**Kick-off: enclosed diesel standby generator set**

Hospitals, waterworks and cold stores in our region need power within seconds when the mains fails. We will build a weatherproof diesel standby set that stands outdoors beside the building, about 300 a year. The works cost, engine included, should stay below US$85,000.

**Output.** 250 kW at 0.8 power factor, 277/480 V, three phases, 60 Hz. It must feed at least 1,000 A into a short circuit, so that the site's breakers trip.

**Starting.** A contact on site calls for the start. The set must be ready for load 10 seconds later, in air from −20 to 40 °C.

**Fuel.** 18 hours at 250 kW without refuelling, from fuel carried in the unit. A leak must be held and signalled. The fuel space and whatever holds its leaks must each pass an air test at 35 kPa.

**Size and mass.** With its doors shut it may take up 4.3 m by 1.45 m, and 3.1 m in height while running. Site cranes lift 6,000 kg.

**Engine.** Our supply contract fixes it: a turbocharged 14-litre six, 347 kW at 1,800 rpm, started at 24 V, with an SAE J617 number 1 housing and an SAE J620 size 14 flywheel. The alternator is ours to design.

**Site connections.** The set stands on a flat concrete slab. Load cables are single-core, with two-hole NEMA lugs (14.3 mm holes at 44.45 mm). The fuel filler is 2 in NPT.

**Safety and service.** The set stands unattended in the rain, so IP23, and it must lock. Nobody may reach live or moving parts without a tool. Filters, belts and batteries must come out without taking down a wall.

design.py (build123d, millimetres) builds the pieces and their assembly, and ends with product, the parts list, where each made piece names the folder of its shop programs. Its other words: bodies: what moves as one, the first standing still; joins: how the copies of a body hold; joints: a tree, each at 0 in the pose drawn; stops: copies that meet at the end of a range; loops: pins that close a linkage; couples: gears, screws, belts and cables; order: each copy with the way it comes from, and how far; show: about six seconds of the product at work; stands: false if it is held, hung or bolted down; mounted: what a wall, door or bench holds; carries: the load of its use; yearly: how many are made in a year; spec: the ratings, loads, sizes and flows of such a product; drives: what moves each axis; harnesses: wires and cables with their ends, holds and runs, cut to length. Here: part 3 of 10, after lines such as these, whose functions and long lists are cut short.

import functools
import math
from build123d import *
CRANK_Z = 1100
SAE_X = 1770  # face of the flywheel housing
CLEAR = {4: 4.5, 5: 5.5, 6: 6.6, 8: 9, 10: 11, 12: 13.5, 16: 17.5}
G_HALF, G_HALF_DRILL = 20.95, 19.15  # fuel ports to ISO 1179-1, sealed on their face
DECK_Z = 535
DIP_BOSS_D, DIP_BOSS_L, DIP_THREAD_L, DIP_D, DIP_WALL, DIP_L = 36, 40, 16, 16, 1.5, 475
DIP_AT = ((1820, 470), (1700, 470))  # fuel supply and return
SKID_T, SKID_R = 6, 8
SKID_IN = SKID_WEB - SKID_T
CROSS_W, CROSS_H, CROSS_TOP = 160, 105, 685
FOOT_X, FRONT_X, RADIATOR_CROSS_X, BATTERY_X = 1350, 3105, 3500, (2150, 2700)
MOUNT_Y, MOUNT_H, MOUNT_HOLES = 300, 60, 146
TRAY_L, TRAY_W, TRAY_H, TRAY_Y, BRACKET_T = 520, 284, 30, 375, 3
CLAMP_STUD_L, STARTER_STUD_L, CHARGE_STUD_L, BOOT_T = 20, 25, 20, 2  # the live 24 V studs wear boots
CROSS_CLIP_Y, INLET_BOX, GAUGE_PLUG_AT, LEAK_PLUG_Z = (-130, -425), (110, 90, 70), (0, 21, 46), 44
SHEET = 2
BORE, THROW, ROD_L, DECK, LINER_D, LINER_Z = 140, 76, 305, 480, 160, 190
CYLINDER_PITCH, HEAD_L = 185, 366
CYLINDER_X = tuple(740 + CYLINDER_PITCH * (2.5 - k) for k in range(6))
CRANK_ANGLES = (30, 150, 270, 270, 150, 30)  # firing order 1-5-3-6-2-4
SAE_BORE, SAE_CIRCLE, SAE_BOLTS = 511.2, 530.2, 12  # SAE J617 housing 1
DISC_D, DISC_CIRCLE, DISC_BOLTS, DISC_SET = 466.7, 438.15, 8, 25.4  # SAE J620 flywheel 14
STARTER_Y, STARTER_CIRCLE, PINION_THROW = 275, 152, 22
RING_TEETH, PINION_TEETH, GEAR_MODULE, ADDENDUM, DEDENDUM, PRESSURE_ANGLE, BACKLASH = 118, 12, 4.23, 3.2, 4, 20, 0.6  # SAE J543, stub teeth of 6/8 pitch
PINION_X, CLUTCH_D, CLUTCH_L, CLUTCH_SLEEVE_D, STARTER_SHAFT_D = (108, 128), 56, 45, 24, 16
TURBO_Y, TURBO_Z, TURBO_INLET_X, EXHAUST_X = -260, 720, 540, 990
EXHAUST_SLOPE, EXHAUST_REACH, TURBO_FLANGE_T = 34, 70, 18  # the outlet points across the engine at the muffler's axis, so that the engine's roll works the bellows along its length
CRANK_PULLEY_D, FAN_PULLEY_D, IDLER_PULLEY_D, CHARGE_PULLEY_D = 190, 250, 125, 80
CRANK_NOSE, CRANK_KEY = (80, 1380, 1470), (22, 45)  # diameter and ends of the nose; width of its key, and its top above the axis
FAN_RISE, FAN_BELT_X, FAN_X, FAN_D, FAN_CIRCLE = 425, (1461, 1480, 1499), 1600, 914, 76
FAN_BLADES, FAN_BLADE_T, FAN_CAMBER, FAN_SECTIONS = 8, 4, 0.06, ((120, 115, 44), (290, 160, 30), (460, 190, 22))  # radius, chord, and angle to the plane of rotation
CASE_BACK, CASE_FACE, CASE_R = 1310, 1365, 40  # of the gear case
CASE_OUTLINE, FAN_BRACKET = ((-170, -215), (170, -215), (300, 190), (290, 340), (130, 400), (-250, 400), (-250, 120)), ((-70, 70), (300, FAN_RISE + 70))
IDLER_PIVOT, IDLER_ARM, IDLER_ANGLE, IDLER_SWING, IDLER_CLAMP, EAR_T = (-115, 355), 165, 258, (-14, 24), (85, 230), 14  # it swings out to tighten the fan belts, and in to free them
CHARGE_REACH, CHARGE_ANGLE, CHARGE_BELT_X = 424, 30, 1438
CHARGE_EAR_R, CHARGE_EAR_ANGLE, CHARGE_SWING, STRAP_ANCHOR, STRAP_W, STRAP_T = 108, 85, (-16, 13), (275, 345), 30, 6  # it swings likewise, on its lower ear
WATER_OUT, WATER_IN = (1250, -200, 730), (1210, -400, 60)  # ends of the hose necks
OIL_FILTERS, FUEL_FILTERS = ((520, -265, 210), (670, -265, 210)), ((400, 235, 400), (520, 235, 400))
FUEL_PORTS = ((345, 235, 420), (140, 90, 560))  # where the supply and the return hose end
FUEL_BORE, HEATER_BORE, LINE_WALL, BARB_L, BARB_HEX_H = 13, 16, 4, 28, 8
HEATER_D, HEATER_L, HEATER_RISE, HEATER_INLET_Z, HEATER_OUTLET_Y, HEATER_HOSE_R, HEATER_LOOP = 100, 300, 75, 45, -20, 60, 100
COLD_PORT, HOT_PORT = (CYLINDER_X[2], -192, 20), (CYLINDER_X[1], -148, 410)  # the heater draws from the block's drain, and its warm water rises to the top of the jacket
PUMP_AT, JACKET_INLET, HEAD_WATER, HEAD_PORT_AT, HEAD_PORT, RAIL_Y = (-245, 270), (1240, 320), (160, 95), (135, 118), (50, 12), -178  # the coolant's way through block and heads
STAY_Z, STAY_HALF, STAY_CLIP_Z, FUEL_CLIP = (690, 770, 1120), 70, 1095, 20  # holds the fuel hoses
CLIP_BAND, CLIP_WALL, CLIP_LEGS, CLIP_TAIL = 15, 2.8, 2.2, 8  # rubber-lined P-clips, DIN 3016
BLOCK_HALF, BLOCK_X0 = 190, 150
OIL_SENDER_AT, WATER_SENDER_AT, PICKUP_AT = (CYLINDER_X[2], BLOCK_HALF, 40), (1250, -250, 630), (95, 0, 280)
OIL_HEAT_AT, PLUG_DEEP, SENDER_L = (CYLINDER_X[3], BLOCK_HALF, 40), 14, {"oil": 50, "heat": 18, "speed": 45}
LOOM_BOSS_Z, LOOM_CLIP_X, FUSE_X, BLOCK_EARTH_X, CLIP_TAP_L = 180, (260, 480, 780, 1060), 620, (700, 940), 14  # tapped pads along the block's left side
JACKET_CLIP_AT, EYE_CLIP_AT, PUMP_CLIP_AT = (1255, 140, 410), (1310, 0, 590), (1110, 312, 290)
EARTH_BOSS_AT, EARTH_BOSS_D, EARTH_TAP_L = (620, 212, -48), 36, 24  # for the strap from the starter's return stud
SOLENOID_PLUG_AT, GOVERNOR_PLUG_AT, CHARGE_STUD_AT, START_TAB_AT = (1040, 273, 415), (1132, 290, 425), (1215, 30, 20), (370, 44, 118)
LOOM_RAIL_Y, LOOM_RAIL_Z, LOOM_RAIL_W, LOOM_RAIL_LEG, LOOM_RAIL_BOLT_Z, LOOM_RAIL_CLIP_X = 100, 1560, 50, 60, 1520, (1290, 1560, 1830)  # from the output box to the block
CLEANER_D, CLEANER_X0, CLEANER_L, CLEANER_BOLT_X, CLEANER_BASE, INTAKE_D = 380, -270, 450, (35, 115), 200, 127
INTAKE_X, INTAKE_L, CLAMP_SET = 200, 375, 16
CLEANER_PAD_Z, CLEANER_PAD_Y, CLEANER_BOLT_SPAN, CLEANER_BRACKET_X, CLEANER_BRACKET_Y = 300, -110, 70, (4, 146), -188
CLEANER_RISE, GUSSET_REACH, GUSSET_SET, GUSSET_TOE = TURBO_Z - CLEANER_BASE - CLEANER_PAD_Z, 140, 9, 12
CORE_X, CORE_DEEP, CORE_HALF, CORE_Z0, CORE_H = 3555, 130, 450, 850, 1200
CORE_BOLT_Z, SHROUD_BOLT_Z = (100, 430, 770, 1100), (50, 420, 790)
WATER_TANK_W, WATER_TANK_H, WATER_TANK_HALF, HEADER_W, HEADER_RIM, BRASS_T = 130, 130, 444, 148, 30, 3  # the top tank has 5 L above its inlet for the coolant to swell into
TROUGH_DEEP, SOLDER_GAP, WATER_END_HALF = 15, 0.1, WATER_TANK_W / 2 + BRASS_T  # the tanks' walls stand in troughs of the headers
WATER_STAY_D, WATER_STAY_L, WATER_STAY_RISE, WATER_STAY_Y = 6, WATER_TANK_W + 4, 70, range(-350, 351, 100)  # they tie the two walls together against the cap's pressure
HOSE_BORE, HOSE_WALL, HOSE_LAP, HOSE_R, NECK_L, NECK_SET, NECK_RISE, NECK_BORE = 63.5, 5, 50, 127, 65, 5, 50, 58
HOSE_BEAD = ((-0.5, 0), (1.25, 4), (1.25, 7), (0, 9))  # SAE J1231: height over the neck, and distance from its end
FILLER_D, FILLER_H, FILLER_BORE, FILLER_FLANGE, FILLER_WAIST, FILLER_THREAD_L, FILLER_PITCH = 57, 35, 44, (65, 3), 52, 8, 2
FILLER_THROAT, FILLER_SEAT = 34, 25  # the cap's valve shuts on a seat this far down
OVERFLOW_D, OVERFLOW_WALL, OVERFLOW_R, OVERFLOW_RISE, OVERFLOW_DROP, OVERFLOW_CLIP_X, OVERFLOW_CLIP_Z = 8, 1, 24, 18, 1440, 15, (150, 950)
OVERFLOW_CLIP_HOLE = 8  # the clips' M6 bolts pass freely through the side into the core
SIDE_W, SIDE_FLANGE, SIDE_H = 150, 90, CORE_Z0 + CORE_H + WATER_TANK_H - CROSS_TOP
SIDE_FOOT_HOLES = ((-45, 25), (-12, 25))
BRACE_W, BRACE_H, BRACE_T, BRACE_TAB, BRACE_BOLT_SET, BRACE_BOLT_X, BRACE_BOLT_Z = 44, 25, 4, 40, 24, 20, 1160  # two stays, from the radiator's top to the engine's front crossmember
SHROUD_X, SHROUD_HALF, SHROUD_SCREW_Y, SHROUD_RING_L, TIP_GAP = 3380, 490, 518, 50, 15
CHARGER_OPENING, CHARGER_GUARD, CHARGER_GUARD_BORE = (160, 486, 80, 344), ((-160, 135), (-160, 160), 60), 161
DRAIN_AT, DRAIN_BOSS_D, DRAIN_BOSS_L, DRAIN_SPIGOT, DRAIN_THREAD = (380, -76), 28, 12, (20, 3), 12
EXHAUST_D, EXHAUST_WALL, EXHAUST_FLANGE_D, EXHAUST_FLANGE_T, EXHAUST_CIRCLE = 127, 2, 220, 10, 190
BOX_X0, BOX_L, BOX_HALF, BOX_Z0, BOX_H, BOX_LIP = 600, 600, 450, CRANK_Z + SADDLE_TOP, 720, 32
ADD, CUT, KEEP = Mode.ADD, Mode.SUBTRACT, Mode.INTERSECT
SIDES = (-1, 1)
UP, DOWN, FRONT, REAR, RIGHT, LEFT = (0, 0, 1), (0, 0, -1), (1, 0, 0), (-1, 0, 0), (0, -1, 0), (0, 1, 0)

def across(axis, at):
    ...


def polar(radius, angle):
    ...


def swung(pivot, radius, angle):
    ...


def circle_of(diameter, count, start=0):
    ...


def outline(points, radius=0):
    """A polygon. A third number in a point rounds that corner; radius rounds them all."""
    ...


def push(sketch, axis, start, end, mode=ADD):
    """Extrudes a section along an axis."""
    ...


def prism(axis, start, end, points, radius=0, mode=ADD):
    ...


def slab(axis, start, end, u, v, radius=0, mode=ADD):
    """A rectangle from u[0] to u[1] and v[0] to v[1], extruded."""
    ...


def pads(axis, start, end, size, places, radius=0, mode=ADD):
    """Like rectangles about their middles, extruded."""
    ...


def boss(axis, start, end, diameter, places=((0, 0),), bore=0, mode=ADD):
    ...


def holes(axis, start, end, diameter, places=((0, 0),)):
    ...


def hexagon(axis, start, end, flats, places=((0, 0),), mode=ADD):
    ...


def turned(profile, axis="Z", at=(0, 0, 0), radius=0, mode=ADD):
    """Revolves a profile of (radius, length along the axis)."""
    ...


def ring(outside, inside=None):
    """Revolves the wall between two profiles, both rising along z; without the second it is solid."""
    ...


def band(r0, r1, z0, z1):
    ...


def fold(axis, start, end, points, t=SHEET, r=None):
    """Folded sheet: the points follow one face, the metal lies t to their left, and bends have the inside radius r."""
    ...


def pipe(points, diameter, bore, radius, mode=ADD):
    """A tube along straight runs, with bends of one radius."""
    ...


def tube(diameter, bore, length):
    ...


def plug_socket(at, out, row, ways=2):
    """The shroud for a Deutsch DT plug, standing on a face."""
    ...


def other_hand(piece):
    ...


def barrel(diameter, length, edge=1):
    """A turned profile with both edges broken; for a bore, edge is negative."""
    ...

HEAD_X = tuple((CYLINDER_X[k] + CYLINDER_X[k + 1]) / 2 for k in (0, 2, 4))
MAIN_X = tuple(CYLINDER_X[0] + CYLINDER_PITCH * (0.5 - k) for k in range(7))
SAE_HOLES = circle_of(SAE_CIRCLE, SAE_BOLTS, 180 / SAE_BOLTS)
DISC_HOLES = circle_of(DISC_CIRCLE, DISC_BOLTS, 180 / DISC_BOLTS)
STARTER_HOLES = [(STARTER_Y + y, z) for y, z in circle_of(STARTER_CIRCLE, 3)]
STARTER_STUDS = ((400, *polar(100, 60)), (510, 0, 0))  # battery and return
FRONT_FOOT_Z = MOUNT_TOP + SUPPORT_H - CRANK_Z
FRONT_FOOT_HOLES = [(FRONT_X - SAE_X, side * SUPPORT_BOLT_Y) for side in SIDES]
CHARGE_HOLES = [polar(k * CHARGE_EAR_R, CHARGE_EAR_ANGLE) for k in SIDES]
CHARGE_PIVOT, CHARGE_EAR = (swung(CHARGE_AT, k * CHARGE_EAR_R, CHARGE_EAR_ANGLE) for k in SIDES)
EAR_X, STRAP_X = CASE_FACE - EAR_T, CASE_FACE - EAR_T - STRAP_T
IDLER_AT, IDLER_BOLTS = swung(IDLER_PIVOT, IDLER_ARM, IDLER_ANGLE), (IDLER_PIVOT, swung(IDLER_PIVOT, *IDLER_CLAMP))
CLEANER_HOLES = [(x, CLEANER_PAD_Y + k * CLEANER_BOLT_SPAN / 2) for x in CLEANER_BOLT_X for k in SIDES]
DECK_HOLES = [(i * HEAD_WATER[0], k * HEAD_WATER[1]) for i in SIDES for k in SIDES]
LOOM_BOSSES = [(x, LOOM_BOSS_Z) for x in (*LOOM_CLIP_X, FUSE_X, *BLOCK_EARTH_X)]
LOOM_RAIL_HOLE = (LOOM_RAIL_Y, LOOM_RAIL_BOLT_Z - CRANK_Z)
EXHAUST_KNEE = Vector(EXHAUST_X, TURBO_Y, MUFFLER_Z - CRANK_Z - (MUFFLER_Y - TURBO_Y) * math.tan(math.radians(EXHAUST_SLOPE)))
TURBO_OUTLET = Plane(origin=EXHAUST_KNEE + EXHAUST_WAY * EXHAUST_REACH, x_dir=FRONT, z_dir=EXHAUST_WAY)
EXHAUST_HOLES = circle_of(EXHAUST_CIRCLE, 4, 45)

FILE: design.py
def make_engine_block():
    with BuildPart() as block:
        half = [(BLOCK_HALF, -90), (BLOCK_HALF, 110), (140, 230), (140, DECK)]
        prism("X", BLOCK_X0, 1310, half + [(-y, z) for y, z in half[::-1]])
        for x in MAIN_X:  # ribs over the main bearings
            prism("X", x - 8, x + 8, [(202, -90), (202, 60), (140, 300), (-140, 300), (-202, 60), (-202, -90)])
        slab("Z", -90, -72, (165, 1310), (-205, 205))
        pads("Y", 140, 175, (300, 110), [(x, 300) for x in HEAD_X], 20)  # cam follower housings
        boss("Y", -146, -140, 46, [(x, 410) for x in CYLINDER_X])  # core plugs
        slab("Z", 400, 440, (350, 570), (140, 285), 20)  # fuel filter head
        boss("Z", 380, 400, 25, [(x, y) for x, y, _ in FUEL_FILTERS])
        boss("X", FUEL_PORTS[0][0] - BARB_L, 350, FUEL_BORE, [FUEL_PORTS[0][1:]], FUEL_BORE - 3)
        for x, y, z in (COLD_PORT, HOT_PORT):
            boss("Y", y - BARB_L, y + 2, HEATER_BORE, [(x, z)], HEATER_BORE - 3)
        for x in (150, 1296):  # lifting brackets
            slab("X", x, x + 14, (-45, 45), (DECK - 50, DECK + 230), 40)
        holes("X", 150, 1310, 45, [(0, DECK + 185)])
        pads("Y", 140, BLOCK_HALF, (24, 90), [(x, z - 33) for x, z in LOOM_BOSSES], 8)
        holes("Y", BLOCK_HALF - CLIP_TAP_L, BLOCK_HALF, 6, LOOM_BOSSES)
        boss("Y", BLOCK_HALF, EARTH_BOSS_AT[1], EARTH_BOSS_D, [EARTH_BOSS_AT[::2]])
        holes("Y", EARTH_BOSS_AT[1] - EARTH_TAP_L, EARTH_BOSS_AT[1], 10, [EARTH_BOSS_AT[::2]])
        holes("Y", JACKET_CLIP_AT[1] - CLIP_TAP_L, JACKET_CLIP_AT[1], 6, [JACKET_CLIP_AT[::2]])
        holes("X", EYE_CLIP_AT[0] - CLIP_TAP_L, EYE_CLIP_AT[0], 6, [EYE_CLIP_AT[1:]])
        holes("X", BLOCK_X0, BLOCK_X0 + 18, 8, [LOOM_RAIL_HOLE])
        holes("Y", BLOCK_HALF - 15, BLOCK_HALF, 14, [OIL_SENDER_AT[::2], OIL_HEAT_AT[::2]])
        for x in CYLINDER_X:
            prism("X", x - 60, x + 60, [(172, -90), (172, 105), (130, 200), (-130, 200), (-172, 105), (-172, -90)], mode=CUT)
        holes("Z", LINER_Z, DECK, LINER_D, [(x, 0) for x in CYLINDER_X])
        holes("Z", LINER_Z - 30, LINER_Z, BORE + 4, [(x, 0) for x in CYLINDER_X])
        slab("Z", 290, 450, (175, 1295), (-115, 115), 40, CUT)  # water jacket
        holes("Y", -140, -100, 50, [JACKET_INLET])
        holes("Z", 450, DECK, 20, [(x + u, v) for x in HEAD_X for u, v in DECK_HOLES])
        x, _, z = COLD_PORT
        pipe([COLD_PORT, (x, 9 - BLOCK_HALF, z), (x, 9 - BLOCK_HALF, 107), (x, -100, 296)], 11, 0, 8, CUT)
        holes("Y", HOT_PORT[1], -100, HEATER_BORE - 3, [HOT_PORT[::2]])
        holes("X", 150, 1310, 114.1)
    return block.part


def make_cylinder_liner():
    return tube(LINER_D, BORE, DECK - LINER_Z)


def crank_nose(mode):
    d, *ends = CRANK_NOSE
    boss("X", *ends, d, mode=mode)
    slab("X", *ends, (-CRANK_KEY[0] / 2, CRANK_KEY[0] / 2), (0, CRANK_KEY[1]), mode=mode)


def make_crankshaft():
    with BuildPart() as crank:
        for x in MAIN_X:
            boss("X", x - 37, x + 37, 114)
        for x, angle in zip(CYLINDER_X, CRANK_ANGLES):
            boss("X", x - 28, x + 28, 79, [polar(THROW, angle)])
            web = outline([(128, -45), (128, 45), (20, 78), (-70, 108), (-126, 50), (-126, -50), (-70, -108), (20, -78)], 30).rotate(Axis.Z, angle)
            for way in SIDES:
                push(web, "X", x + way * 28, x + way * 56)
        boss("X", 112, 149, 160)
        boss("X", 1330, CRANK_NOSE[1], 90)
        crank_nose(ADD)
    return crank.part


def make_connecting_rod():
    with BuildPart() as rod:
        boss("X", -27.8, 27.8, 116)
        slab("X", -24, 24, (-66, 66), (-34, 34), 8)
        prism("X", -16, 16, [(26, 40), (19, ROD_L), (-19, ROD_L), (-26, 40)])
        boss("X", -24, 24, 74, [(0, ROD_L)])
        holes("X", -28, 28, 79.1)
        holes("X", -28, 28, 50.9, [(0, ROD_L)])
    return rod.part


def make_piston():
    r = BORE / 2 - 0.05
    with BuildPart() as piston:
        grooves = [p for z in (48, 62, 76) for p in ((r, z), (r - 5, z), (r - 5, z + 4), (r, z + 4))]
        turned([(0, -60), (r, -60), *grooves, (r, 98), (50, 98), (42, 80), (0, 92)])
        slab("Z", -60, 44, (-24.2, 24.2), (-56, 56), 8, CUT)
        boss("X", -25, 25, 50.8)  # its pin
    return piston.part


def teeth(count, start=0):
    """A spur gear's outline. Each flank is an arc through three points of its involute, and runs on radially under the base circle."""
    pitch, step = count * GEAR_MODULE / 2, 360 / count
    base, root, tip = pitch * math.cos(math.radians(PRESSURE_ANGLE)), pitch - DEDENDUM, pitch + ADDENDUM
    foot = max(root - 0.5, base)
    involute = lambda r: math.degrees(math.tan(a := math.acos(base / max(r, base))) - a)
    half = lambda r: step / 4 - math.degrees(BACKLASH / 4 / pitch) + involute(pitch) - involute(r)
    corner = lambda side, r: polar(r, side * half(r))
    with BuildSketch(mode=Mode.PRIVATE) as tooth:
        with BuildLine():
            for side in SIDES:
                ThreePointArc(*[corner(side, r) for r in (foot, pitch, tip)])
            Line(corner(-1, tip), corner(1, tip))
            Polyline(corner(-1, foot), corner(-1, root - 1), corner(1, root - 1), corner(1, foot))
        make_face()
    with BuildSketch(mode=Mode.PRIVATE) as gear:
        Circle(root)
        with PolarLocations(0, count, start):
            add(tooth.sketch)
    return gear.sketch


def make_flywheel():
    with BuildPart() as wheel:
        turned([(0, 58), (118, 58), (118, DISC_SET), (DISC_D / 2, DISC_SET), (DISC_D / 2, 14), (243, 14), (243, 112), (0, 112)], "X")
        push(teeth(RING_TEETH), "X", 85, 105)
        holes("X", DISC_SET, DISC_SET + 32, 12, DISC_HOLES)
    return wheel.part


def v_grooves(pitch_d, places, wide=17, over=4.2, deep=14):
    r, foot = pitch_d / 2 + over, wide / 2 - deep * math.tan(math.radians(20))
    return [p for x in places for p in ((r, x - wide / 2), (r - deep, x - foot), (r - deep, x + foot), (r, x + wide / 2))]


def make_crank_pulley():
    small, large = v_grooves(CRANK_PULLEY_D, [CHARGE_BELT_X], 13, 3.3, 11), v_grooves(CRANK_PULLEY_D, FAN_BELT_X)
    with BuildPart() as pulley:  # with the viscous damper
        turned([(0, 1380), (170, 1380), (170, 1416), (70, 1416), (70, 1428), (small[0][0], 1428), *small, *large, (large[0][0], 1511), (60, 1511), (60, 1480), (0, 1480)], "X")
        crank_nose(CUT)
    return pulley.part


def make_flywheel_housing():
    with BuildPart() as housing:
        turned([(0, 0), (280, 0), (280, 120), (250, 150), (0, 150)], "X")
        boss("X", 60, 150, 190, [(STARTER_Y, 0)])
        slab("Z", 180, CLEANER_PAD_Z, (4, 146), (CLEANER_PAD_Y - 75, CLEANER_PAD_Y + 75), 10)
        turned([(0, 0), (SAE_BORE / 2, 0), (SAE_BORE / 2, 40), (262, 46), (262, 116), (240, 134), (80.1, 134), (80.1, 150), (0, 150)], "X", mode=CUT)
        holes("X", 78, 150, 92, [(STARTER_Y, 0)])
        holes("Z", 250, PICKUP_AT[2], 16, [PICKUP_AT[:2]])
        holes("X", 0, 28, 10, SAE_HOLES)
        holes("X", 126, 150, 12, STARTER_HOLES)
        holes("Z", CLEANER_PAD_Z - 22, CLEANER_PAD_Z, 10, CLEANER_HOLES)
    return housing.part


def make_gear_case():
    y, z = CHARGE_PIVOT
    with BuildPart() as case:
        prism("X", CASE_BACK, CASE_FACE, CASE_OUTLINE, CASE_R)
        slab("X", CASE_BACK, CASE_FACE, (-170, 170), (FRONT_FOOT_Z, -100))
        slab("X", CASE_BACK, 1400, *FAN_BRACKET, 30)
        turned([(0, 1400), (34, 1400), (34, 1448.9), (25, 1448.9), (25, 1520.1), (31, 1520.1), (31, 1530), (0, 1530)], "X", (0, 0, FAN_RISE))  # fan spindle
        prism("X", EAR_X - 30, EAR_X, [(200, 40), (y + 30, z - 25), (y + 30, z + 18), (250, 170)], 15)  # foot for the charging alternator
        holes("X", STRAP_X, CASE_FACE, 2 * STRAP_W, [STRAP_ANCHOR])
        boss("X", CASE_BACK, STRAP_X, 44, [STRAP_ANCHOR])
        turned([(0, 340), (22, 340), (22, 440), (27, 440), (27, 462), (0, 462)], at=(1337, 215, 0))  # oil filler and its cap
        holes("X", CASE_BACK, CASE_FACE, 176, [swung(CHARGE_PIVOT, CHARGE_EAR_R, CHARGE_EAR_ANGLE + CHARGE_SWING[1])])
        holes("X", CASE_FACE - 22, CASE_FACE, 12, IDLER_BOLTS)
        holes("X", EAR_X - 30, EAR_X, 12, [CHARGE_PIVOT])
        holes("X", STRAP_X - 30, STRAP_X, 12, [STRAP_ANCHOR])
        holes("X", CASE_BACK, 1336, 118)
        holes("X", CASE_BACK, CASE_FACE, 90.1)
        holes("Z", FRONT_FOOT_Z, FRONT_FOOT_Z + 38, 16, FRONT_FOOT_HOLES)
    return case.part


def make_idler_arm():
    """Two bolts clamp it on the gear case: its pivot, and one in the slot of its quadrant."""
    r, angle = IDLER_CLAMP
    with BuildPart() as arm:
        with BuildLine(mode=Mode.PRIVATE):
            travel = CenterArc(IDLER_PIVOT, r, angle - IDLER_SWING[1], IDLER_SWING[1] - IDLER_SWING[0])
        with BuildSketch(mode=Mode.PRIVATE) as plate:
            SlotCenterPoint(swung(IDLER_PIVOT, IDLER_ARM / 2, IDLER_ANGLE), IDLER_AT, 48)
            SlotArc(travel, 40)
            SlotArc(travel, CLEAR[12], mode=CUT)
        push(plate.sketch, "X", CASE_FACE, CASE_FACE + EAR_T)
        turned([(0, CASE_FACE), (22, CASE_FACE), (22, 1448.9), (17.5, 1448.9), (17.5, 1511.1), (22, 1511.1), (22, 1518), (0, 1518)], "X", (0, *IDLER_AT))  # spindle
        holes("X", CASE_FACE, CASE_FACE + EAR_T, CLEAR[12], [IDLER_PIVOT])
        pads("X", CASE_FACE, CASE_FACE + EAR_T, (13, 13), [swung(IDLER_PIVOT, r / 2, IDLER_ANGLE)], mode=CUT)  # for a 1/2 in square drive, to pull the belts tight
    return arm.part


def make_idler_pulley():
    grooves = v_grooves(IDLER_PULLEY_D, FAN_BELT_X)
    with BuildPart() as pulley:
        turned([(17.55, 1449), (grooves[0][0], 1449), *grooves, (grooves[0][0], 1511), (17.55, 1511)], "X")
    return pulley.part


def make_oil_pan():
    with BuildPart() as pan:
        prism("Y", -182, 182, [(190, -90), (200, -395), (720, -395), (860, -240), (1275, -230), (1290, -90)])
        fillet(pan.edges().filter_by_position(Axis.Z, -400, -100), 25)
        slab("Z", -102, -90, (165, 1305), (-205, 205), 20)
        pipe([(300, -176, -200), (300, -240, -200), (300, -240, 180)], 14, 0, 40)  # dipstick
        boss("Y", -243, -237, 40, [(300, 197)], 28)
        prism("Y", -172, 172, [(206, -90), (216, -379), (714, -379), (852, -224), (1258, -214), (1274, -90)], mode=CUT)
        hexagon("Y", -198, -180, 36, [(560, -345)])  # drain plug
    return pan.part


def make_cylinder_head():
    with BuildPart() as head:
        slab("Z", 0, 130, (-HEAD_L / 2, HEAD_L / 2), (-135, 135), 15)
        boss("Z", 130, 215, 36, [(k * CYLINDER_PITCH / 2, 0) for k in SIDES])  # injectors
        boss("Z", 130, 190, 38, [(k * CYLINDER_PITCH / 2 + x, y) for k in SIDES for x, y in circle_of(92, 4, 45)])  # valve springs
        slab("Z", 108, 124, (-172, 172), (-110, 110), 15, CUT)  # water space
        holes("Z", 0, 108, 20, DECK_HOLES)
        pads("Y", -135, -110, HEAD_PORT, [HEAD_PORT_AT], mode=CUT)
    return head.part


def make_rocker_cover():
    with BuildPart() as cover:
        slab("Z", 0, 185, (-172, 172), (-118, 118), 35)
        fillet(cover.edges().group_by(Axis.Z)[-1], 28)
        slab("Z", 108, 122, (-180, 180), (-126, 126), 40)
        slab("Z", 0, 165, (-162, 162), (-108, 108), 25, CUT)
        hexagon("Z", 185, 194, 16, [(x, y) for x in (-110, 0, 110) for y in (-60, 60)])
    return cover.part


def make_exhaust_manifold():
    with BuildPart() as manifold:
        pipe([(CYLINDER_X[0], -135, 540), (CYLINDER_X[0], -225, 540), (CYLINDER_X[5], -225, 540), (CYLINDER_X[5], -135, 540)], 84, 0, 60)
        boss("Y", -225, -135, 70, [(x, 540) for x in CYLINDER_X[1:5]])
        pads("Y", -150, -135, (124, 92), [(x, 540) for x in CYLINDER_X], 20)
        slab("Z", 530, 590, (690, 830), (-305, -200), 15)
    return manifold.part


def make_turbocharger():
    centre = (0, TURBO_Y, TURBO_Z)
    with BuildPart() as turbo:
        turned([(30, 715), (112, 715), (112, 805), (30, 805)], "X", centre, 36)  # turbine
        turned([(30, 585), (124, 585), (124, 670), (30, 670)], "X", centre, 38)  # compressor
        boss("X", 600, 790, 96, [centre[1:]])
        boss("X", TURBO_INLET_X, 610, INTAKE_D, [centre[1:]])
        slab("Z", 590, 640, (725, 795), (-300, -215), 12)
        slab("Z", 590, 602, (690, 830), (-305, -200), 15)
        elbow = [(780, TURBO_Y, TURBO_Z), (EXHAUST_X, TURBO_Y, TURBO_Z), EXHAUST_KNEE, TURBO_OUTLET.origin]
        pipe(elbow, 136, 0, 90)
        with BuildSketch(TURBO_OUTLET):
            Circle(EXHAUST_FLANGE_D / 2)
            with Locations(*EXHAUST_HOLES):
                Circle(5, mode=CUT)  # M10
        extrude(amount=-TURBO_FLANGE_T)
        pipe(elbow, 122, 0, 90, CUT)
        holes("X", TURBO_INLET_X, 590, INTAKE_D - 12, [centre[1:]])
        boss("Z", TURBO_Z, 850, 76, [(628, -215)])
    return turbo.part


def make_aftercooler():
    with BuildPart() as cooler:
        slab("X", 230, 1250, (150, 300), (510, 700), 35)
        pads("Y", 135, 170, (290, 56), [(x, 575) for x in HEAD_X], 15)
        pipe([(628, -215, 850), (628, -215, 908), (628, 225, 908), (628, 225, 690)], 88, 0, 54)  # air crossover
    return cooler.part


def make_fuel_pump():
    with BuildPart() as pump:
        boss("X", 1180, 1310, 80, [(225, 290)])
        slab("X", 1000, 1180, (182, 312), (215, 380), 25)
        boss("X", 940, 1000, 84, [(245, 270)])
        slab("Z", 380, 470, (1090, 1175), (205, 290), 8)  # governor actuator
        boss("Z", 380, 450, 56, [(1040, 247)])  # shut-off solenoid
        pipe([(570, 235, 420), (970, 235, 420), (970, 235, 290)], 16, 0, 50)  # from the filters
        pipe([(1040, 247, 440), (1040, 247, 495), (1040, 135, 495)], 10, 0, 25)  # to the injectors
        plug_socket(SOLENOID_PLUG_AT, LEFT, FRONT)
        plug_socket(GOVERNOR_PLUG_AT, LEFT, FRONT, 6)
        holes("Y", PUMP_CLIP_AT[1] - CLIP_TAP_L, PUMP_CLIP_AT[1], 6, [PUMP_CLIP_AT[::2]])
    return pump.part


def hose_bead(end, way):
    """On a cast neck that points up (1) or down (-1)."""
    turned([(HOSE_BORE / 2 + rise, -way * back) for rise, back in (*HOSE_BEAD, (-2, HOSE_BEAD[-1][1]), (-2, 0))], at=end)


def make_water_pump():
    x, y, z = WATER_IN
    with BuildPart() as pump:
        boss("X", 1160, 1310, 170, [PUMP_AT])
        inlet = [(x, *PUMP_AT), (x, y, PUMP_AT[1]), WATER_IN]
        pipe(inlet, HOSE_BORE, 0, 60)
        hose_bead(WATER_IN, -1)
        boss("Y", -230, -140, 66, [JACKET_INLET])
        pipe(inlet, HOSE_BORE - 10, 0, 60, CUT)
        holes("X", 1175, 1280, 152, [PUMP_AT])
        holes("Y", -240, -140, 50, [JACKET_INLET])
        boss("X", 440, 1160, 124, [(-232, 310)])  # oil cooler
        pads("Y", -215, -140, (70, 70), [(x, 330) for x in (465, 1015)], 10)
        slab("Z", 210, 275, (450, 740), (-325, -205), 30)  # oil filter head
        boss("Z", 190, 210, 38, [(x, y) for x, y, _ in OIL_FILTERS])
    return pump.part


def make_thermostat_housing():
    """With the rail that gathers the coolant from the three heads."""
    x, y, z = WATER_OUT
    ports = [(middle + HEAD_PORT_AT[0], DECK + HEAD_PORT_AT[1]) for middle in HEAD_X]
    with BuildPart() as housing:
        slab("Z", 587, z - NECK_L, (x - 50, x + 42), (y - 50, -135), 12)
        slab("Z", 587, 622, (ports[-1][0] - 40, x + 42), (RAIL_Y, -135), 12)
        boss("Z", z - NECK_L, z, HOSE_BORE, [(x, y)])
        hose_bead(WATER_OUT, 1)
        holes("Z", 592, z, HOSE_BORE - 10, [(x, y)])
        slab("Z", 592, 617, (ports[-1][0] - 34, x + 30), (RAIL_Y + 5, -140), 8, CUT)
        slab("Z", 592, 617, (x - 22, x + 22), (y, -145), mode=CUT)
        pads("Y", -141, -135, HEAD_PORT, ports, mode=CUT)
        holes("Y", WATER_SENDER_AT[1], y, 14, [WATER_SENDER_AT[::2]])
    return housing.part


def make_fuel_drain():
    """The heads' return gallery ends here."""
    x, y, z = FUEL_PORTS[1]
    with BuildPart() as drain:
        hexagon("X", x + 2, HEAD_X[2] - HEAD_L / 2, 22, [(y, z)])
        boss("X", x - BARB_L, x + 2, FUEL_BORE, [(y, z)], FUEL_BORE - 3)
    return drain.part


def sender(d, reach, body_d, kind, ways=2):
    """Screwed in up to its hexagon, with a socket on top."""
    with BuildPart() as probe:
        turned([(0, -reach), (d / 2, -reach), (d / 2, 8), (body_d / 2, 10), (body_d / 2, SENDER_L[kind]), (0, SENDER_L[kind])])
        hexagon("Z", 0, 8, 22)
        plug_socket((0, 0, SENDER_L[kind]), UP, FRONT, ways)
    return probe.part


def make_fuse_holder():
    with BuildPart() as holder:
        slab("Z", 0, CLIP_LEGS, (-8, 12), (-8, 8), 3)
        slab("Z", 0, 14, (10, 30), (-18, 18), 3)
        slab("Z", 1, 13, (28, 46), (-13, 13), 3)  # cap
        holes("Z", 0, CLIP_LEGS, CLEAR[6])
    return holder.part


def make_loom_rail():
    x0, x1, low = BOX_X0 + BOX_L, SAE_X + BLOCK_X0, LOOM_RAIL_Z - LOOM_RAIL_LEG
    with BuildPart() as rail:
        fold("Y", -LOOM_RAIL_W / 2, LOOM_RAIL_W / 2, [(x1, low), (x1, LOOM_RAIL_Z), (x0, LOOM_RAIL_Z), (x0, low)], SKID_T, SKID_R)
        holes("X", x0, x1, CLEAR[8], [(0, LOOM_RAIL_BOLT_Z)])
        holes("Z", LOOM_RAIL_Z - SKID_T, LOOM_RAIL_Z, 6, [(x, 0) for x in LOOM_RAIL_CLIP_X])  # M6
    return rail.part


def spin_on_filter(diameter, length, thread):
    with BuildPart() as can:
        boss("Z", -length, 0, diameter)
        fillet(can.edges().group_by(Axis.Z)[0], 14)
        holes("Z", -24, 0, thread)
    return can.part


def make_fan_hub():
    grooves = v_grooves(FAN_PULLEY_D, FAN_BELT_X)
    with BuildPart() as hub:
        turned([(25.05, 1449), (grooves[0][0], 1449), *grooves, (grooves[0][0], 1511), (50, 1516), (50, FAN_X), (25, FAN_X), (25, FAN_X + 10), (0, FAN_X + 10), (0, 1534), (33, 1534), (33, 1520), (25.05, 1520)], "X")
        holes("X", FAN_X - 26, FAN_X, 10, circle_of(FAN_CIRCLE, 6))
    return hub.part


def make_fan():
    """It turns clockwise as seen from +z, and blows that way."""
    with BuildPart(mode=Mode.PRIVATE) as blade:
        sections = []
        for r, chord, angle in FAN_SECTIONS:
            with BuildSketch(mode=Mode.PRIVATE) as section:
                with BuildLine():
                    back, face = [ThreePointArc((-chord / 2, v), (0, v - FAN_CAMBER * chord), (chord / 2, v)) for v in (0, FAN_BLADE_T)]
                    for end in (0, 1):
                        Line(back @ end, face @ end)
                make_face()
            sections.append(across("X", r) * section.sketch.rotate(Axis.Z, angle))
        loft(sections)
        boss("Z", -60, 60, FAN_D, mode=KEEP)
    with BuildPart() as fan:
        boss("Z", 0, 6, 330, bore=50.1)
        with PolarLocations(0, FAN_BLADES):
            add(blade.part)
        holes("Z", 0, 6, CLEAR[10], circle_of(FAN_CIRCLE, 6))
    return fan.part


def v_belt(pulleys, wide, high, over):
    """Round pulleys that are given anticlockwise, each by its middle and pitch diameter."""
    spans = list(zip(pulleys, pulleys[1:] + pulleys[:1]))
    outward = [math.degrees(math.atan2(b[1] - a[1], b[0] - a[0]) - math.acos((d1 - d2) / 2 / math.dist(a, b))) for (a, d1), (b, d2) in spans]
    low = wide / 2 - high * math.tan(math.radians(20))
    with BuildPart() as belt:
        with BuildLine() as pitch_line:
            for ((a, d1), (b, d2)), on, off in zip(spans, outward, outward[1:] + outward[:1]):
                Line(swung(a, d1 / 2, on), swung(b, d2 / 2, on))
                CenterArc(b, d2 / 2, on, (off - on) % 360)
        with BuildSketch(Plane(origin=swung(pulleys[0][0], pulleys[0][1] / 2, outward[0]), x_dir=polar(1, outward[0]), z_dir=polar(1, outward[0] + 90))):
            Polygon((over, -wide / 2), (over, wide / 2), (over - high, low), (over - high, -low), align=None)
        sweep(path=pitch_line.wire())
    return belt.part


def make_starter():
    ears = [(y - STARTER_Y, z) for y, z in STARTER_HOLES]
    with BuildPart() as starter:
        turned([(0, 81), (12, 81), (12, 86), (8, 86), (8, 128), (45.9, 128), (45.9, 150), (60, 150), (60, 490), (45, 510), (0, 510)], "X")
        prism("X", 150, 164, [(1.5 * y, 1.5 * z) for y, z in ears], 18)
        boss("X", 215, 400, 68, [polar(88, 60)])  # solenoid
        for x, *at in STARTER_STUDS:
            boss("X", x, x + STARTER_STUD_L, 12, [tuple(at)])
        pads("Z", START_TAB_AT[2] - 12, START_TAB_AT[2], (6.3, 0.8), [START_TAB_AT[:2]])
        holes("X", 150, 164, CLEAR[12], ears)
        boss("X", PINION_X[1], PINION_X[1] + CLUTCH_L, CLUTCH_D + 2, bore=STARTER_SHAFT_D, mode=CUT)
    return starter.part


def make_starter_clutch():
    """The solenoid's fork slides it along the shaft; its rollers drive the pinion, and let it overrun once the engine fires."""
    with BuildPart() as clutch:
        boss("X", PINION_X[1], PINION_X[1] + CLUTCH_L, CLUTCH_D)
        boss("X", *PINION_X, CLUTCH_SLEEVE_D)
        holes("X", PINION_X[0], PINION_X[1] + CLUTCH_L, STARTER_SHAFT_D + 0.1)
    return clutch.part


def make_starter_pinion():
    with BuildPart() as pinion:
        push(teeth(PINION_TEETH, 180 / PINION_TEETH), "X", PINION_X[0] + 0.2, PINION_X[1])
        holes("X", *PINION_X, CLUTCH_SLEEVE_D + 0.1)
    return pinion.part

def make_charging_alternator():
    with BuildPart() as alternator:
        turned([(0, 1215), (55, 1215), (72, 1235), (72, 1290), (80, 1295), (80, 1395), (40, 1420), (0, 1420)], "X")
        push(outline(band(-126, 126, -20, 20), 15).rotate(Axis.Z, CHARGE_EAR_ANGLE), "X", EAR_X, CASE_FACE)  # ears
        boss("X", CHARGE_STUD_AT[0] - CHARGE_STUD_L, CHARGE_STUD_AT[0], 8, [CHARGE_STUD_AT[1:]])  # output stud
        holes("X", EAR_X, CASE_FACE, CLEAR[12], CHARGE_HOLES)
        turned([(0, 1369.9), (16, 1369.9), (16, 1380.1), (11.05, 1380.1), (11.05, 1420), (0, 1420)], "X", mode=CUT)
    return alternator.part


def make_charging_pulley():
    groove = v_grooves(CHARGE_PULLEY_D, [CHARGE_BELT_X], 13, 3.3, 11)
    with BuildPart() as pulley:
        turned([(0, 1370), (15, 1370), (15, 1380), (11, 1380), (11, 1422), (68, 1422), (68, 1425), (groove[0][0], 1428), *groove, (groove[0][0], 1448), (0, 1448)], "X")
    return pulley.part


def make_charger_strap():
    """The charging alternator's upper ear is clamped in its slot."""
    far, near = (math.dist(STRAP_ANCHOR, swung(CHARGE_PIVOT, 2 * CHARGE_EAR_R, CHARGE_EAR_ANGLE + swing)) for swing in CHARGE_SWING)
    with BuildPart() as strap:
        with BuildSketch():
            SlotCenterPoint((far / 2, 0), (far, 0), STRAP_W)
            SlotCenterPoint(((near + far) / 2, 0), (far, 0), CLEAR[12], mode=CUT)
        extrude(amount=STRAP_T)
        holes("Z", 0, STRAP_T, CLEAR[12])
    return strap.part


def make_charger_guard():
    """It swings with the charging alternator, and covers the opening for it in the belt guard."""
    with BuildPart() as guard:
        slab("X", CASE_FACE, CASE_FACE + SHEET, *CHARGER_GUARD)
        holes("X", CASE_FACE, CASE_FACE + SHEET, CHARGER_GUARD_BORE)
        holes("X", CASE_FACE, CASE_FACE + SHEET, CLEAR[12], CHARGE_HOLES)
    return guard.part


# Fuel lines and coolant heater
HEATER_AT = (BATTERY_X[1], -MOUNT_Y, CROSS_TOP)
HEATER_INLET, HEATER_OUTLET = (SAE_X + COLD_PORT[0] - HEATER_AT[0], -HEATER_D / 2, HEATER_INLET_Z), (SAE_X + HOT_PORT[0] - HEATER_AT[0], HEATER_OUTLET_Y, HEATER_RISE + HEATER_D / 2 + 2)


def hose_way(start, end, way_in, lead):
    """Up from a barb, across, and straight on to the other one."""
    bends = [(*start[:2], end[2])] + ([tuple(Vector(end) - Vector(way_in) * lead)] if lead else [])
    return [start, *bends, end]


FUEL_WAYS = [hose_way((*dip, DECK_Z + DIP_BOSS_L + BARB_HEX_H), (SAE_X + x, y, CRANK_Z + z), (1, 0, 0), 130) for dip, (x, y, z) in zip(DIP_AT, FUEL_PORTS)]
COLD_ENDS, HOT_ENDS = ([tuple(Vector(HEATER_AT) + barb), tuple(Vector(SAE_X, 0, CRANK_Z) + port)] for barb, port in ((HEATER_INLET, COLD_PORT), (HEATER_OUTLET, HOT_PORT)))
HEATER_WAYS = [[COLD_ENDS[0], *((x, COLD_ENDS[0][1] - HEATER_LOOP, z) for x, _, z in COLD_ENDS), COLD_ENDS[1]], hose_way(*HOT_ENDS, LEFT, 0)]


def small_hose(points, bore, radius):
    with BuildPart() as hose:
        pipe(points, bore + 2 * LINE_WALL, bore, radius)
    return hose.part


def clip_middle(d):
    """From a P-clip's screw to the middle of its loop: along its legs, and off the face."""
    return d / 2 + CLIP_WALL + CLIP_TAIL, d / 2 + CLIP_WALL


def p_clip(d):
    with BuildPart() as clip:
        slab("Z", 0, CLIP_LEGS, (-CLIP_BAND / 2, clip_middle(d)[0]), (-CLIP_BAND / 2, CLIP_BAND / 2))
        fillet(clip.edges().filter_by(Axis.Z).group_by(Axis.X)[0], 0.2 * CLIP_BAND)
        boss("Y", -CLIP_BAND / 2, CLIP_BAND / 2, d + 2 * CLIP_WALL, [clip_middle(d)])
        holes("Y", -CLIP_BAND / 2, CLIP_BAND / 2, d, [clip_middle(d)])
        holes("Z", 0, CLIP_LEGS, CLEAR[6])
    return clip.part


STAY_X, STAY_Y = (DIP_AT[0][0] + DIP_AT[1][0]) / 2, DIP_AT[0][1] + clip_middle(FUEL_CLIP)[1]
STAY_HOLES = [(side * (DIP_AT[0][0] - STAY_X - clip_middle(FUEL_CLIP)[0]), STAY_CLIP_Z) for side in (1, -1)]


def make_hose_stay():
    foot, knee, top = STAY_Z
    with BuildPart() as stay:
        fold("X", -STAY_HALF, STAY_HALF, [(STAY_Y, top), (STAY_Y, knee), (SKID_IN - SKID_T, knee), (SKID_IN - SKID_T, foot)], SKID_T, SKID_R)
        holes("Y", STAY_Y, STAY_Y + SKID_T, 6, STAY_HOLES)  # M6
    return stay.part


def make_fuel_barb():
    r, top = FUEL_BORE / 2, BARB_HEX_H + BARB_L
    with BuildPart() as fitting:
        turned([(0, -13), (G_HALF / 2, -13), (G_HALF / 2, 1), (r, 1), (r, top - 3), (r - 0.8, top), (0, top)])
        hexagon("Z", 0, BARB_HEX_H, 24)
        holes("Z", -13, top, FUEL_BORE - 3)
    return fitting.part


def make_coolant_heater():
    with BuildPart() as heater:
        pads("Z", 0, 6, (90, 180), [(0, 0)], 12)
        pads("Z", 6, HEATER_RISE, (70, 50), [(0, 0)], 8)
        turned([(0, -HEATER_L / 2), (HEATER_D / 2, -HEATER_L / 2), (HEATER_D / 2, HEATER_L / 2), (0, HEATER_L / 2)], "X", (0, 0, HEATER_RISE))
        pads("X", HEATER_L / 2, HEATER_L / 2 + 50, (84, 84), [(0, HEATER_RISE)], 12)  # terminal box
        hexagon("Y", -62, -42, 22, [(HEATER_L / 2 + 25, HEATER_RISE)])  # gland
        boss("Y", HEATER_INLET[1] - BARB_L, 0, HEATER_BORE, [HEATER_INLET[::2]], HEATER_BORE - 3)
        boss("Z", HEATER_RISE, HEATER_OUTLET[2] + BARB_L, HEATER_BORE, [HEATER_OUTLET[:2]], HEATER_BORE - 3)
        holes("Z", 0, 6, CLEAR[10], [(0, k * MOUNT_HOLES / 2) for k in SIDES])
    return heater.part


def make_mains_box():
    long, wide, high = INLET_BOX
    with BuildPart() as box:
        pads("Z", 0, 6, (40, 180), [(0, 0)], 12)
        pads("Z", 6, high, (long, wide), [(0, 0)], 8)
        pads("Z", high - 12, high, (long + 4, wide + 4), [(0, 0)], 10)  # lid
        boss("Z", high, high + 8, 44)
        pads("Z", high + 8, high + 24, (44, 10), [(0, 0)], 4)  # isolator's handle
        hexagon("X", -long / 2 - 20, long / 2 + 20, 22, [(0, high / 2)])  # glands for the site's cable and the heater's
        holes("Z", 0, 6, CLEAR[10], [(0, k * MOUNT_HOLES / 2) for k in SIDES])
    return box.part


# Air intake
def make_air_cleaner():
    r = CLEANER_D / 2
    with BuildPart() as cleaner:
        turned([(0, 0), (r - 40, 0), (r + 6, 22), (r + 6, 50), (r, 50), (r, CLEANER_L - 15), (r - 15, CLEANER_L), (INTAKE_D / 2, CLEANER_L), (INTAKE_D / 2, CLEANER_L + 60), (INTAKE_D / 2 - 3, CLEANER_L + 60), (INTAKE_D / 2 - 3, 60), (0, 60)], "X")
        for x in CLEANER_BRACKET_X:  # mounting bands with tapped feet
            boss("X", x - CLEANER_X0 - 15, x - CLEANER_X0 + 15, CLEANER_D + 6, bore=CLEANER_D - 2)
        slab("X", CLEANER_BRACKET_X[0] - CLEANER_X0 - 15, CLEANER_BRACKET_X[1] - CLEANER_X0 + 15, (-70, 70), (-CLEANER_BASE, -150))
        holes("Z", -CLEANER_BASE, 20 - CLEANER_BASE, 10, [(x - CLEANER_X0, y - CLEANER_PAD_Y) for x, y in CLEANER_HOLES])
        pads("X", 0, 60, (14, 90), [(k * 22, 0) for k in range(-2, 3)], 6, CUT)
    return cleaner.part


def make_cleaner_bracket():
    high = CLEANER_RISE
    with BuildPart() as bracket:
        fold("X", *CLEANER_BRACKET_X, [(TURBO_Y - 75, high - SKID_T), (CLEANER_BRACKET_Y, high - SKID_T), (CLEANER_BRACKET_Y, 0), (CLEANER_PAD_Y + 75, 0)], SKID_T, SKID_R)
        holes("Z", 0, SKID_T, CLEAR[10], CLEANER_HOLES)
        holes("Z", high - SKID_T, high, CLEAR[10], [(x, y - CLEANER_PAD_Y + TURBO_Y) for x, y in CLEANER_HOLES])
    return bracket.part


def make_cleaner_gusset():
    """From the corner between the bracket's web and one of its flanges, sniped to clear the bend."""
    toe, high = GUSSET_TOE, CLEANER_RISE - 2 * SKID_T - GUSSET_TOE
    with BuildPart() as gusset:
        prism("X", -SKID_T / 2, SKID_T / 2, [(toe, 0), (GUSSET_REACH, 0), (GUSSET_REACH, toe), (toe, high), (0, high), (0, toe)])
    return gusset.part


def make_intake_hose():
    r, length = INTAKE_D / 2, INTAKE_L
    inside = [(r, 0), (r, length / 2 - 30), (r + 14, length / 2), (r, length / 2 + 30), (r, length)]
    with BuildPart() as hose:
        turned(inside + [(a + HOSE_WALL, b) for a, b in inside[::-1]])
    return hose.part


def spring_clip(diameter, band=12, thick=0.7, ear=9):
    """Spring band clip, DIN 3021: pliers on its two ears open it."""
    r = diameter / 2
    with BuildPart() as clip:
        boss("Z", -band / 2, band / 2, diameter + 2 * thick)
        pads("Z", -band / 4, band / 4, (2 * ear, thick), [(r, side * band / 2) for side in SIDES])
        holes("Z", -band / 2, band / 2, diameter)
    return clip.part


def hose_clamp(diameter, band=12):
    r = diameter / 2
    with BuildPart() as clamp:
        boss("Z", -band / 2, band / 2, diameter + 1.2, bore=diameter)
        slab("Y", -0.7 * band, 0.7 * band, (r + 0.2, r + 0.8 * band), (-0.45 * band, 0.45 * band), 0.3 * band)  # worm housing
        hexagon("Y", 0.7 * band, 0.7 * band + 4, 7, [(r + 0.45 * band, 0)])
    return clamp.part


# Radiator
def make_radiator_core():
    half = CORE_DEEP / 2
    with BuildPart() as core:
        for side in SIDES:
            slab("Z", 0, CORE_H, (-half, half), (side * CORE_HALF, side * (CORE_HALF - 16)))
            slab("Z", -HEADER_RIM, CORE_H + HEADER_RIM, (-WATER_END_HALF, WATER_END_HALF), (side * CORE_HALF, side * (WATER_TANK_HALF + BRASS_T)))  # the headers' turned-up ends
        pads("Y", -CORE_HALF, CORE_HALF, (HEADER_W, 4), [(0, 2), (0, CORE_H - 2)])  # header plates
        troughs = [(side * (WATER_TANK_W - BRASS_T) / 2, z) for side in SIDES for z in (-TROUGH_DEEP / 2, CORE_H + TROUGH_DEEP / 2)]
        pads("Y", -WATER_TANK_HALF, WATER_TANK_HALF, (3 * BRASS_T, TROUGH_DEEP), troughs)
        pads("Y", -WATER_TANK_HALF, WATER_TANK_HALF, (BRASS_T + 2 * SOLDER_GAP, TROUGH_DEEP), troughs, mode=CUT)
        pads("Z", 0, CORE_H, (CORE_DEEP - 14, 4), [(0, 16 * k) for k in range(-26, 27)])
        pads("Z", 0, CORE_H, (CORE_DEEP - 18, 2), [(0, 16 * k) for k in range(-26, 27)], mode=CUT)
        for side in SIDES:
            holes("Y", side * CORE_HALF, side * (CORE_HALF - 15), 8, [(0, z) for z in CORE_BOLT_Z])
        holes("Y", CORE_HALF, CORE_HALF - 12, 6, [(OVERFLOW_CLIP_X, z) for z in OVERFLOW_CLIP_Z])
    return core.part


def water_tank(way, neck_y):
    """A channel, whose two walls are soldered on both faces in the troughs of the core's header plate."""
    half, high = way * (WATER_TANK_W / 2 - BRASS_T), way * (WATER_TANK_H - BRASS_T)
    fold("Y", -WATER_TANK_HALF, WATER_TANK_HALF, [(-half, 0), (-half, high), (half, high), (half, 0)], BRASS_T)
    holes("X", -WATER_TANK_W / 2, 0, HOSE_BORE + 0.2, [(neck_y, way * NECK_RISE)])
    holes("X", -WATER_TANK_W / 2, WATER_TANK_W / 2, WATER_STAY_D + 2 * SOLDER_GAP, [(y, way * WATER_STAY_RISE) for y in WATER_STAY_Y])


def make_top_tank():
    with BuildPart() as tank:
        water_tank(1, WATER_OUT[1])
        holes("Z", 0, WATER_TANK_H, FILLER_D + 0.2)
    return tank.part


def make_bottom_tank():
    with BuildPart() as tank:
        water_tank(-1, WATER_IN[1])
        holes("X", -WATER_TANK_W / 2, 0, DRAIN_SPIGOT[0] + 0.2, [DRAIN_AT])
    return tank.part


def make_water_tank_end():
    """Silver brazed across the tank's end; it laps the header's rim, and the radiator's side backs it."""
    with BuildPart() as end:
        slab("Y", 0, BRASS_T, (-WATER_END_HALF, WATER_END_HALF), (0, WATER_TANK_H))
        fillet(end.edges().filter_by(Axis.Y).group_by(Axis.Z)[-1], 2 * BRASS_T)
    return end.part


def make_water_tank_stay():
    return tube(WATER_STAY_D, 0, WATER_STAY_L)


NECK_OUTSIDE = [(HOSE_BORE / 2, 0), *((HOSE_BORE / 2 + rise, NECK_L + NECK_SET - back) for rise, back in HOSE_BEAD[::-1])]


def make_hose_neck():
    with BuildPart() as neck:
        ring(NECK_OUTSIDE, [(NECK_BORE / 2, z) for z in (0, NECK_L + NECK_SET)])
    return neck.part


FILLER_INSIDE = [(FILLER_THROAT / 2, -NECK_SET), (FILLER_THROAT / 2, FILLER_H - FILLER_SEAT), (FILLER_BORE / 2, FILLER_H - FILLER_SEAT), (FILLER_BORE / 2, FILLER_H)]
OVERFLOW_AT = (OVERFLOW_CLIP_X + clip_middle(OVERFLOW_D)[0], CORE_HALF + BRACKET_T + clip_middle(OVERFLOW_D)[1])


def make_filler_neck():
    r, flange, waist, land = FILLER_D / 2, FILLER_FLANGE[0] / 2, FILLER_WAIST / 2, FILLER_H - FILLER_THREAD_L
    with BuildPart() as neck:
        ring([(r, -NECK_SET), (r, 0), (flange, 0), (flange, FILLER_FLANGE[1]), (waist, FILLER_FLANGE[1]), (waist, land), (r, land), *barrel(FILLER_D, FILLER_H, 1.5)[2:]], FILLER_INSIDE)
        holes("X", 0, FILLER_D, OVERFLOW_D + 0.1, [(0, OVERFLOW_RISE)])
    return neck.part


OVERFLOW_RUN = math.hypot(*OVERFLOW_AT) - FILLER_BORE / 2


def make_overflow_pipe():
    """From above the cap's seat, over the tank and down the radiator's side."""
    with BuildPart() as line:
        pipe([(0, 0, -OVERFLOW_DROP), (0, 0, 0), (OVERFLOW_RUN, 0, 0)], OVERFLOW_D, OVERFLOW_D - 2 * OVERFLOW_WALL, OVERFLOW_R)
    return line.part


DRAIN_BOSS_OUTSIDE = [(DRAIN_SPIGOT[0] / 2, -DRAIN_SPIGOT[1]), (DRAIN_SPIGOT[0] / 2, 0), (DRAIN_BOSS_D / 2, 0), (DRAIN_BOSS_D / 2, DRAIN_BOSS_L)]


def make_drain_boss():
    with BuildPart() as socket:
        ring(DRAIN_BOSS_OUTSIDE, [(DRAIN_THREAD / 2, z) for z in (-DRAIN_SPIGOT[1], DRAIN_BOSS_L)])  # M12
    return socket.part


def make_drain_cock():
    with BuildPart() as cock:
        turned([(0, -11), (DRAIN_THREAD / 2, -11), (DRAIN_THREAD / 2, 1), (8, 1), (8, 24), (4, 24), (4, 32), (0, 32)])
        hexagon("Z", 0, 7, 19)
        pads("Z", 30, 38, (4, 30), [(0, 0)], 1.5)
        boss("X", -24, 0, 9, [(0, 16)])  # spout
        holes("X", -24, -4, 6, [(0, 16)])
        holes("Z", -11, 8, 7)
    return cock.part


def make_radiator_cap():
    r = FILLER_D / 2
    with BuildPart() as cap:
        turned([(0, -FILLER_SEAT), (r - 8, -FILLER_SEAT), (r - 8, 0), (r, 0), (r, -8), (r + 3, -8), (r + 3, 3), (r - 8, 6), (0, 6)])
        pads("Z", 1, 3, (86, 22), [(0, 0)], 9)
    return cap.part


def make_radiator_side_right():
    half, low = SIDE_W / 2, CORE_Z0 - CROSS_TOP
    with BuildPart() as side:
        fold("Z", 2 * BRACKET_T, SIDE_H, [(half, -SIDE_FLANGE), (half, 0), (-half, 0), (-half, -SIDE_FLANGE)], BRACKET_T)
        fold("X", 2 * BRACKET_T - half, half - 2 * BRACKET_T, [(-SIDE_FLANGE, 0), (0, 0), (0, low)], BRACKET_T)
        holes("Y", -BRACKET_T, 0, CLEAR[8], [(0, low + z) for z in CORE_BOLT_Z])
        holes("X", -half, BRACKET_T - half, CLEAR[8], [(CORE_HALF - SHROUD_SCREW_Y, low + z) for z in (*SHROUD_BOLT_Z, BRACE_BOLT_Z)])
        holes("Y", -BRACKET_T, 0, OVERFLOW_CLIP_HOLE, [(OVERFLOW_CLIP_X, low + z) for z in OVERFLOW_CLIP_Z])
        holes("Z", 0, BRACKET_T, CLEAR[10], [(u, -v) for u, v in SIDE_FOOT_HOLES])
    return side.part


def make_radiator_side_left():
    return other_hand(make_radiator_side_right())


BRACE_FOOT, BRACE_HEAD = (FRONT_X + BRACE_BOLT_X + BRACE_BOLT_SET, CROSS_TOP), (CORE_X - SIDE_W / 2 - SHEET, CORE_Z0 + BRACE_BOLT_Z - BRACE_BOLT_SET)
BRACE_L = math.dist(BRACE_FOOT, BRACE_HEAD)
BRACE_LEAN = math.degrees(math.asin((BRACE_HEAD[0] - BRACE_FOOT[0]) / BRACE_L))


def make_radiator_stay():
    """A channel along z, with a tab at each end."""
    half, bend = BRACE_W / 2, 2 * BRACE_T
    tabs = (((0, 0), 180 + BRACE_LEAN), ((0, BRACE_L), 90 + BRACE_LEAN))
    foot, head = (swung(knee, BRACE_TAB, angle) for knee, angle in tabs)
    with BuildPart() as stay:
        fold("Y", bend - half, half - bend, [foot, (0, 0), (0, BRACE_L), head], BRACE_T)
        fold("Z", BRACE_H, BRACE_L - BRACE_H, [(-BRACE_H, -half), (0, -half), (0, half), (-BRACE_H, half)], BRACE_T)
        for (knee, angle), d in zip(tabs, (10, 8)):
            (x, z), (u, v) = swung(knee, BRACE_BOLT_SET, angle), polar(1, angle + 90)
            with Locations(Plane(origin=(x, 0, z), z_dir=(u, 0, v))):
                Cylinder(CLEAR[d] / 2, 2 * bend, mode=CUT)
    return stay.part


FAN_Z = CRANK_Z + FAN_RISE
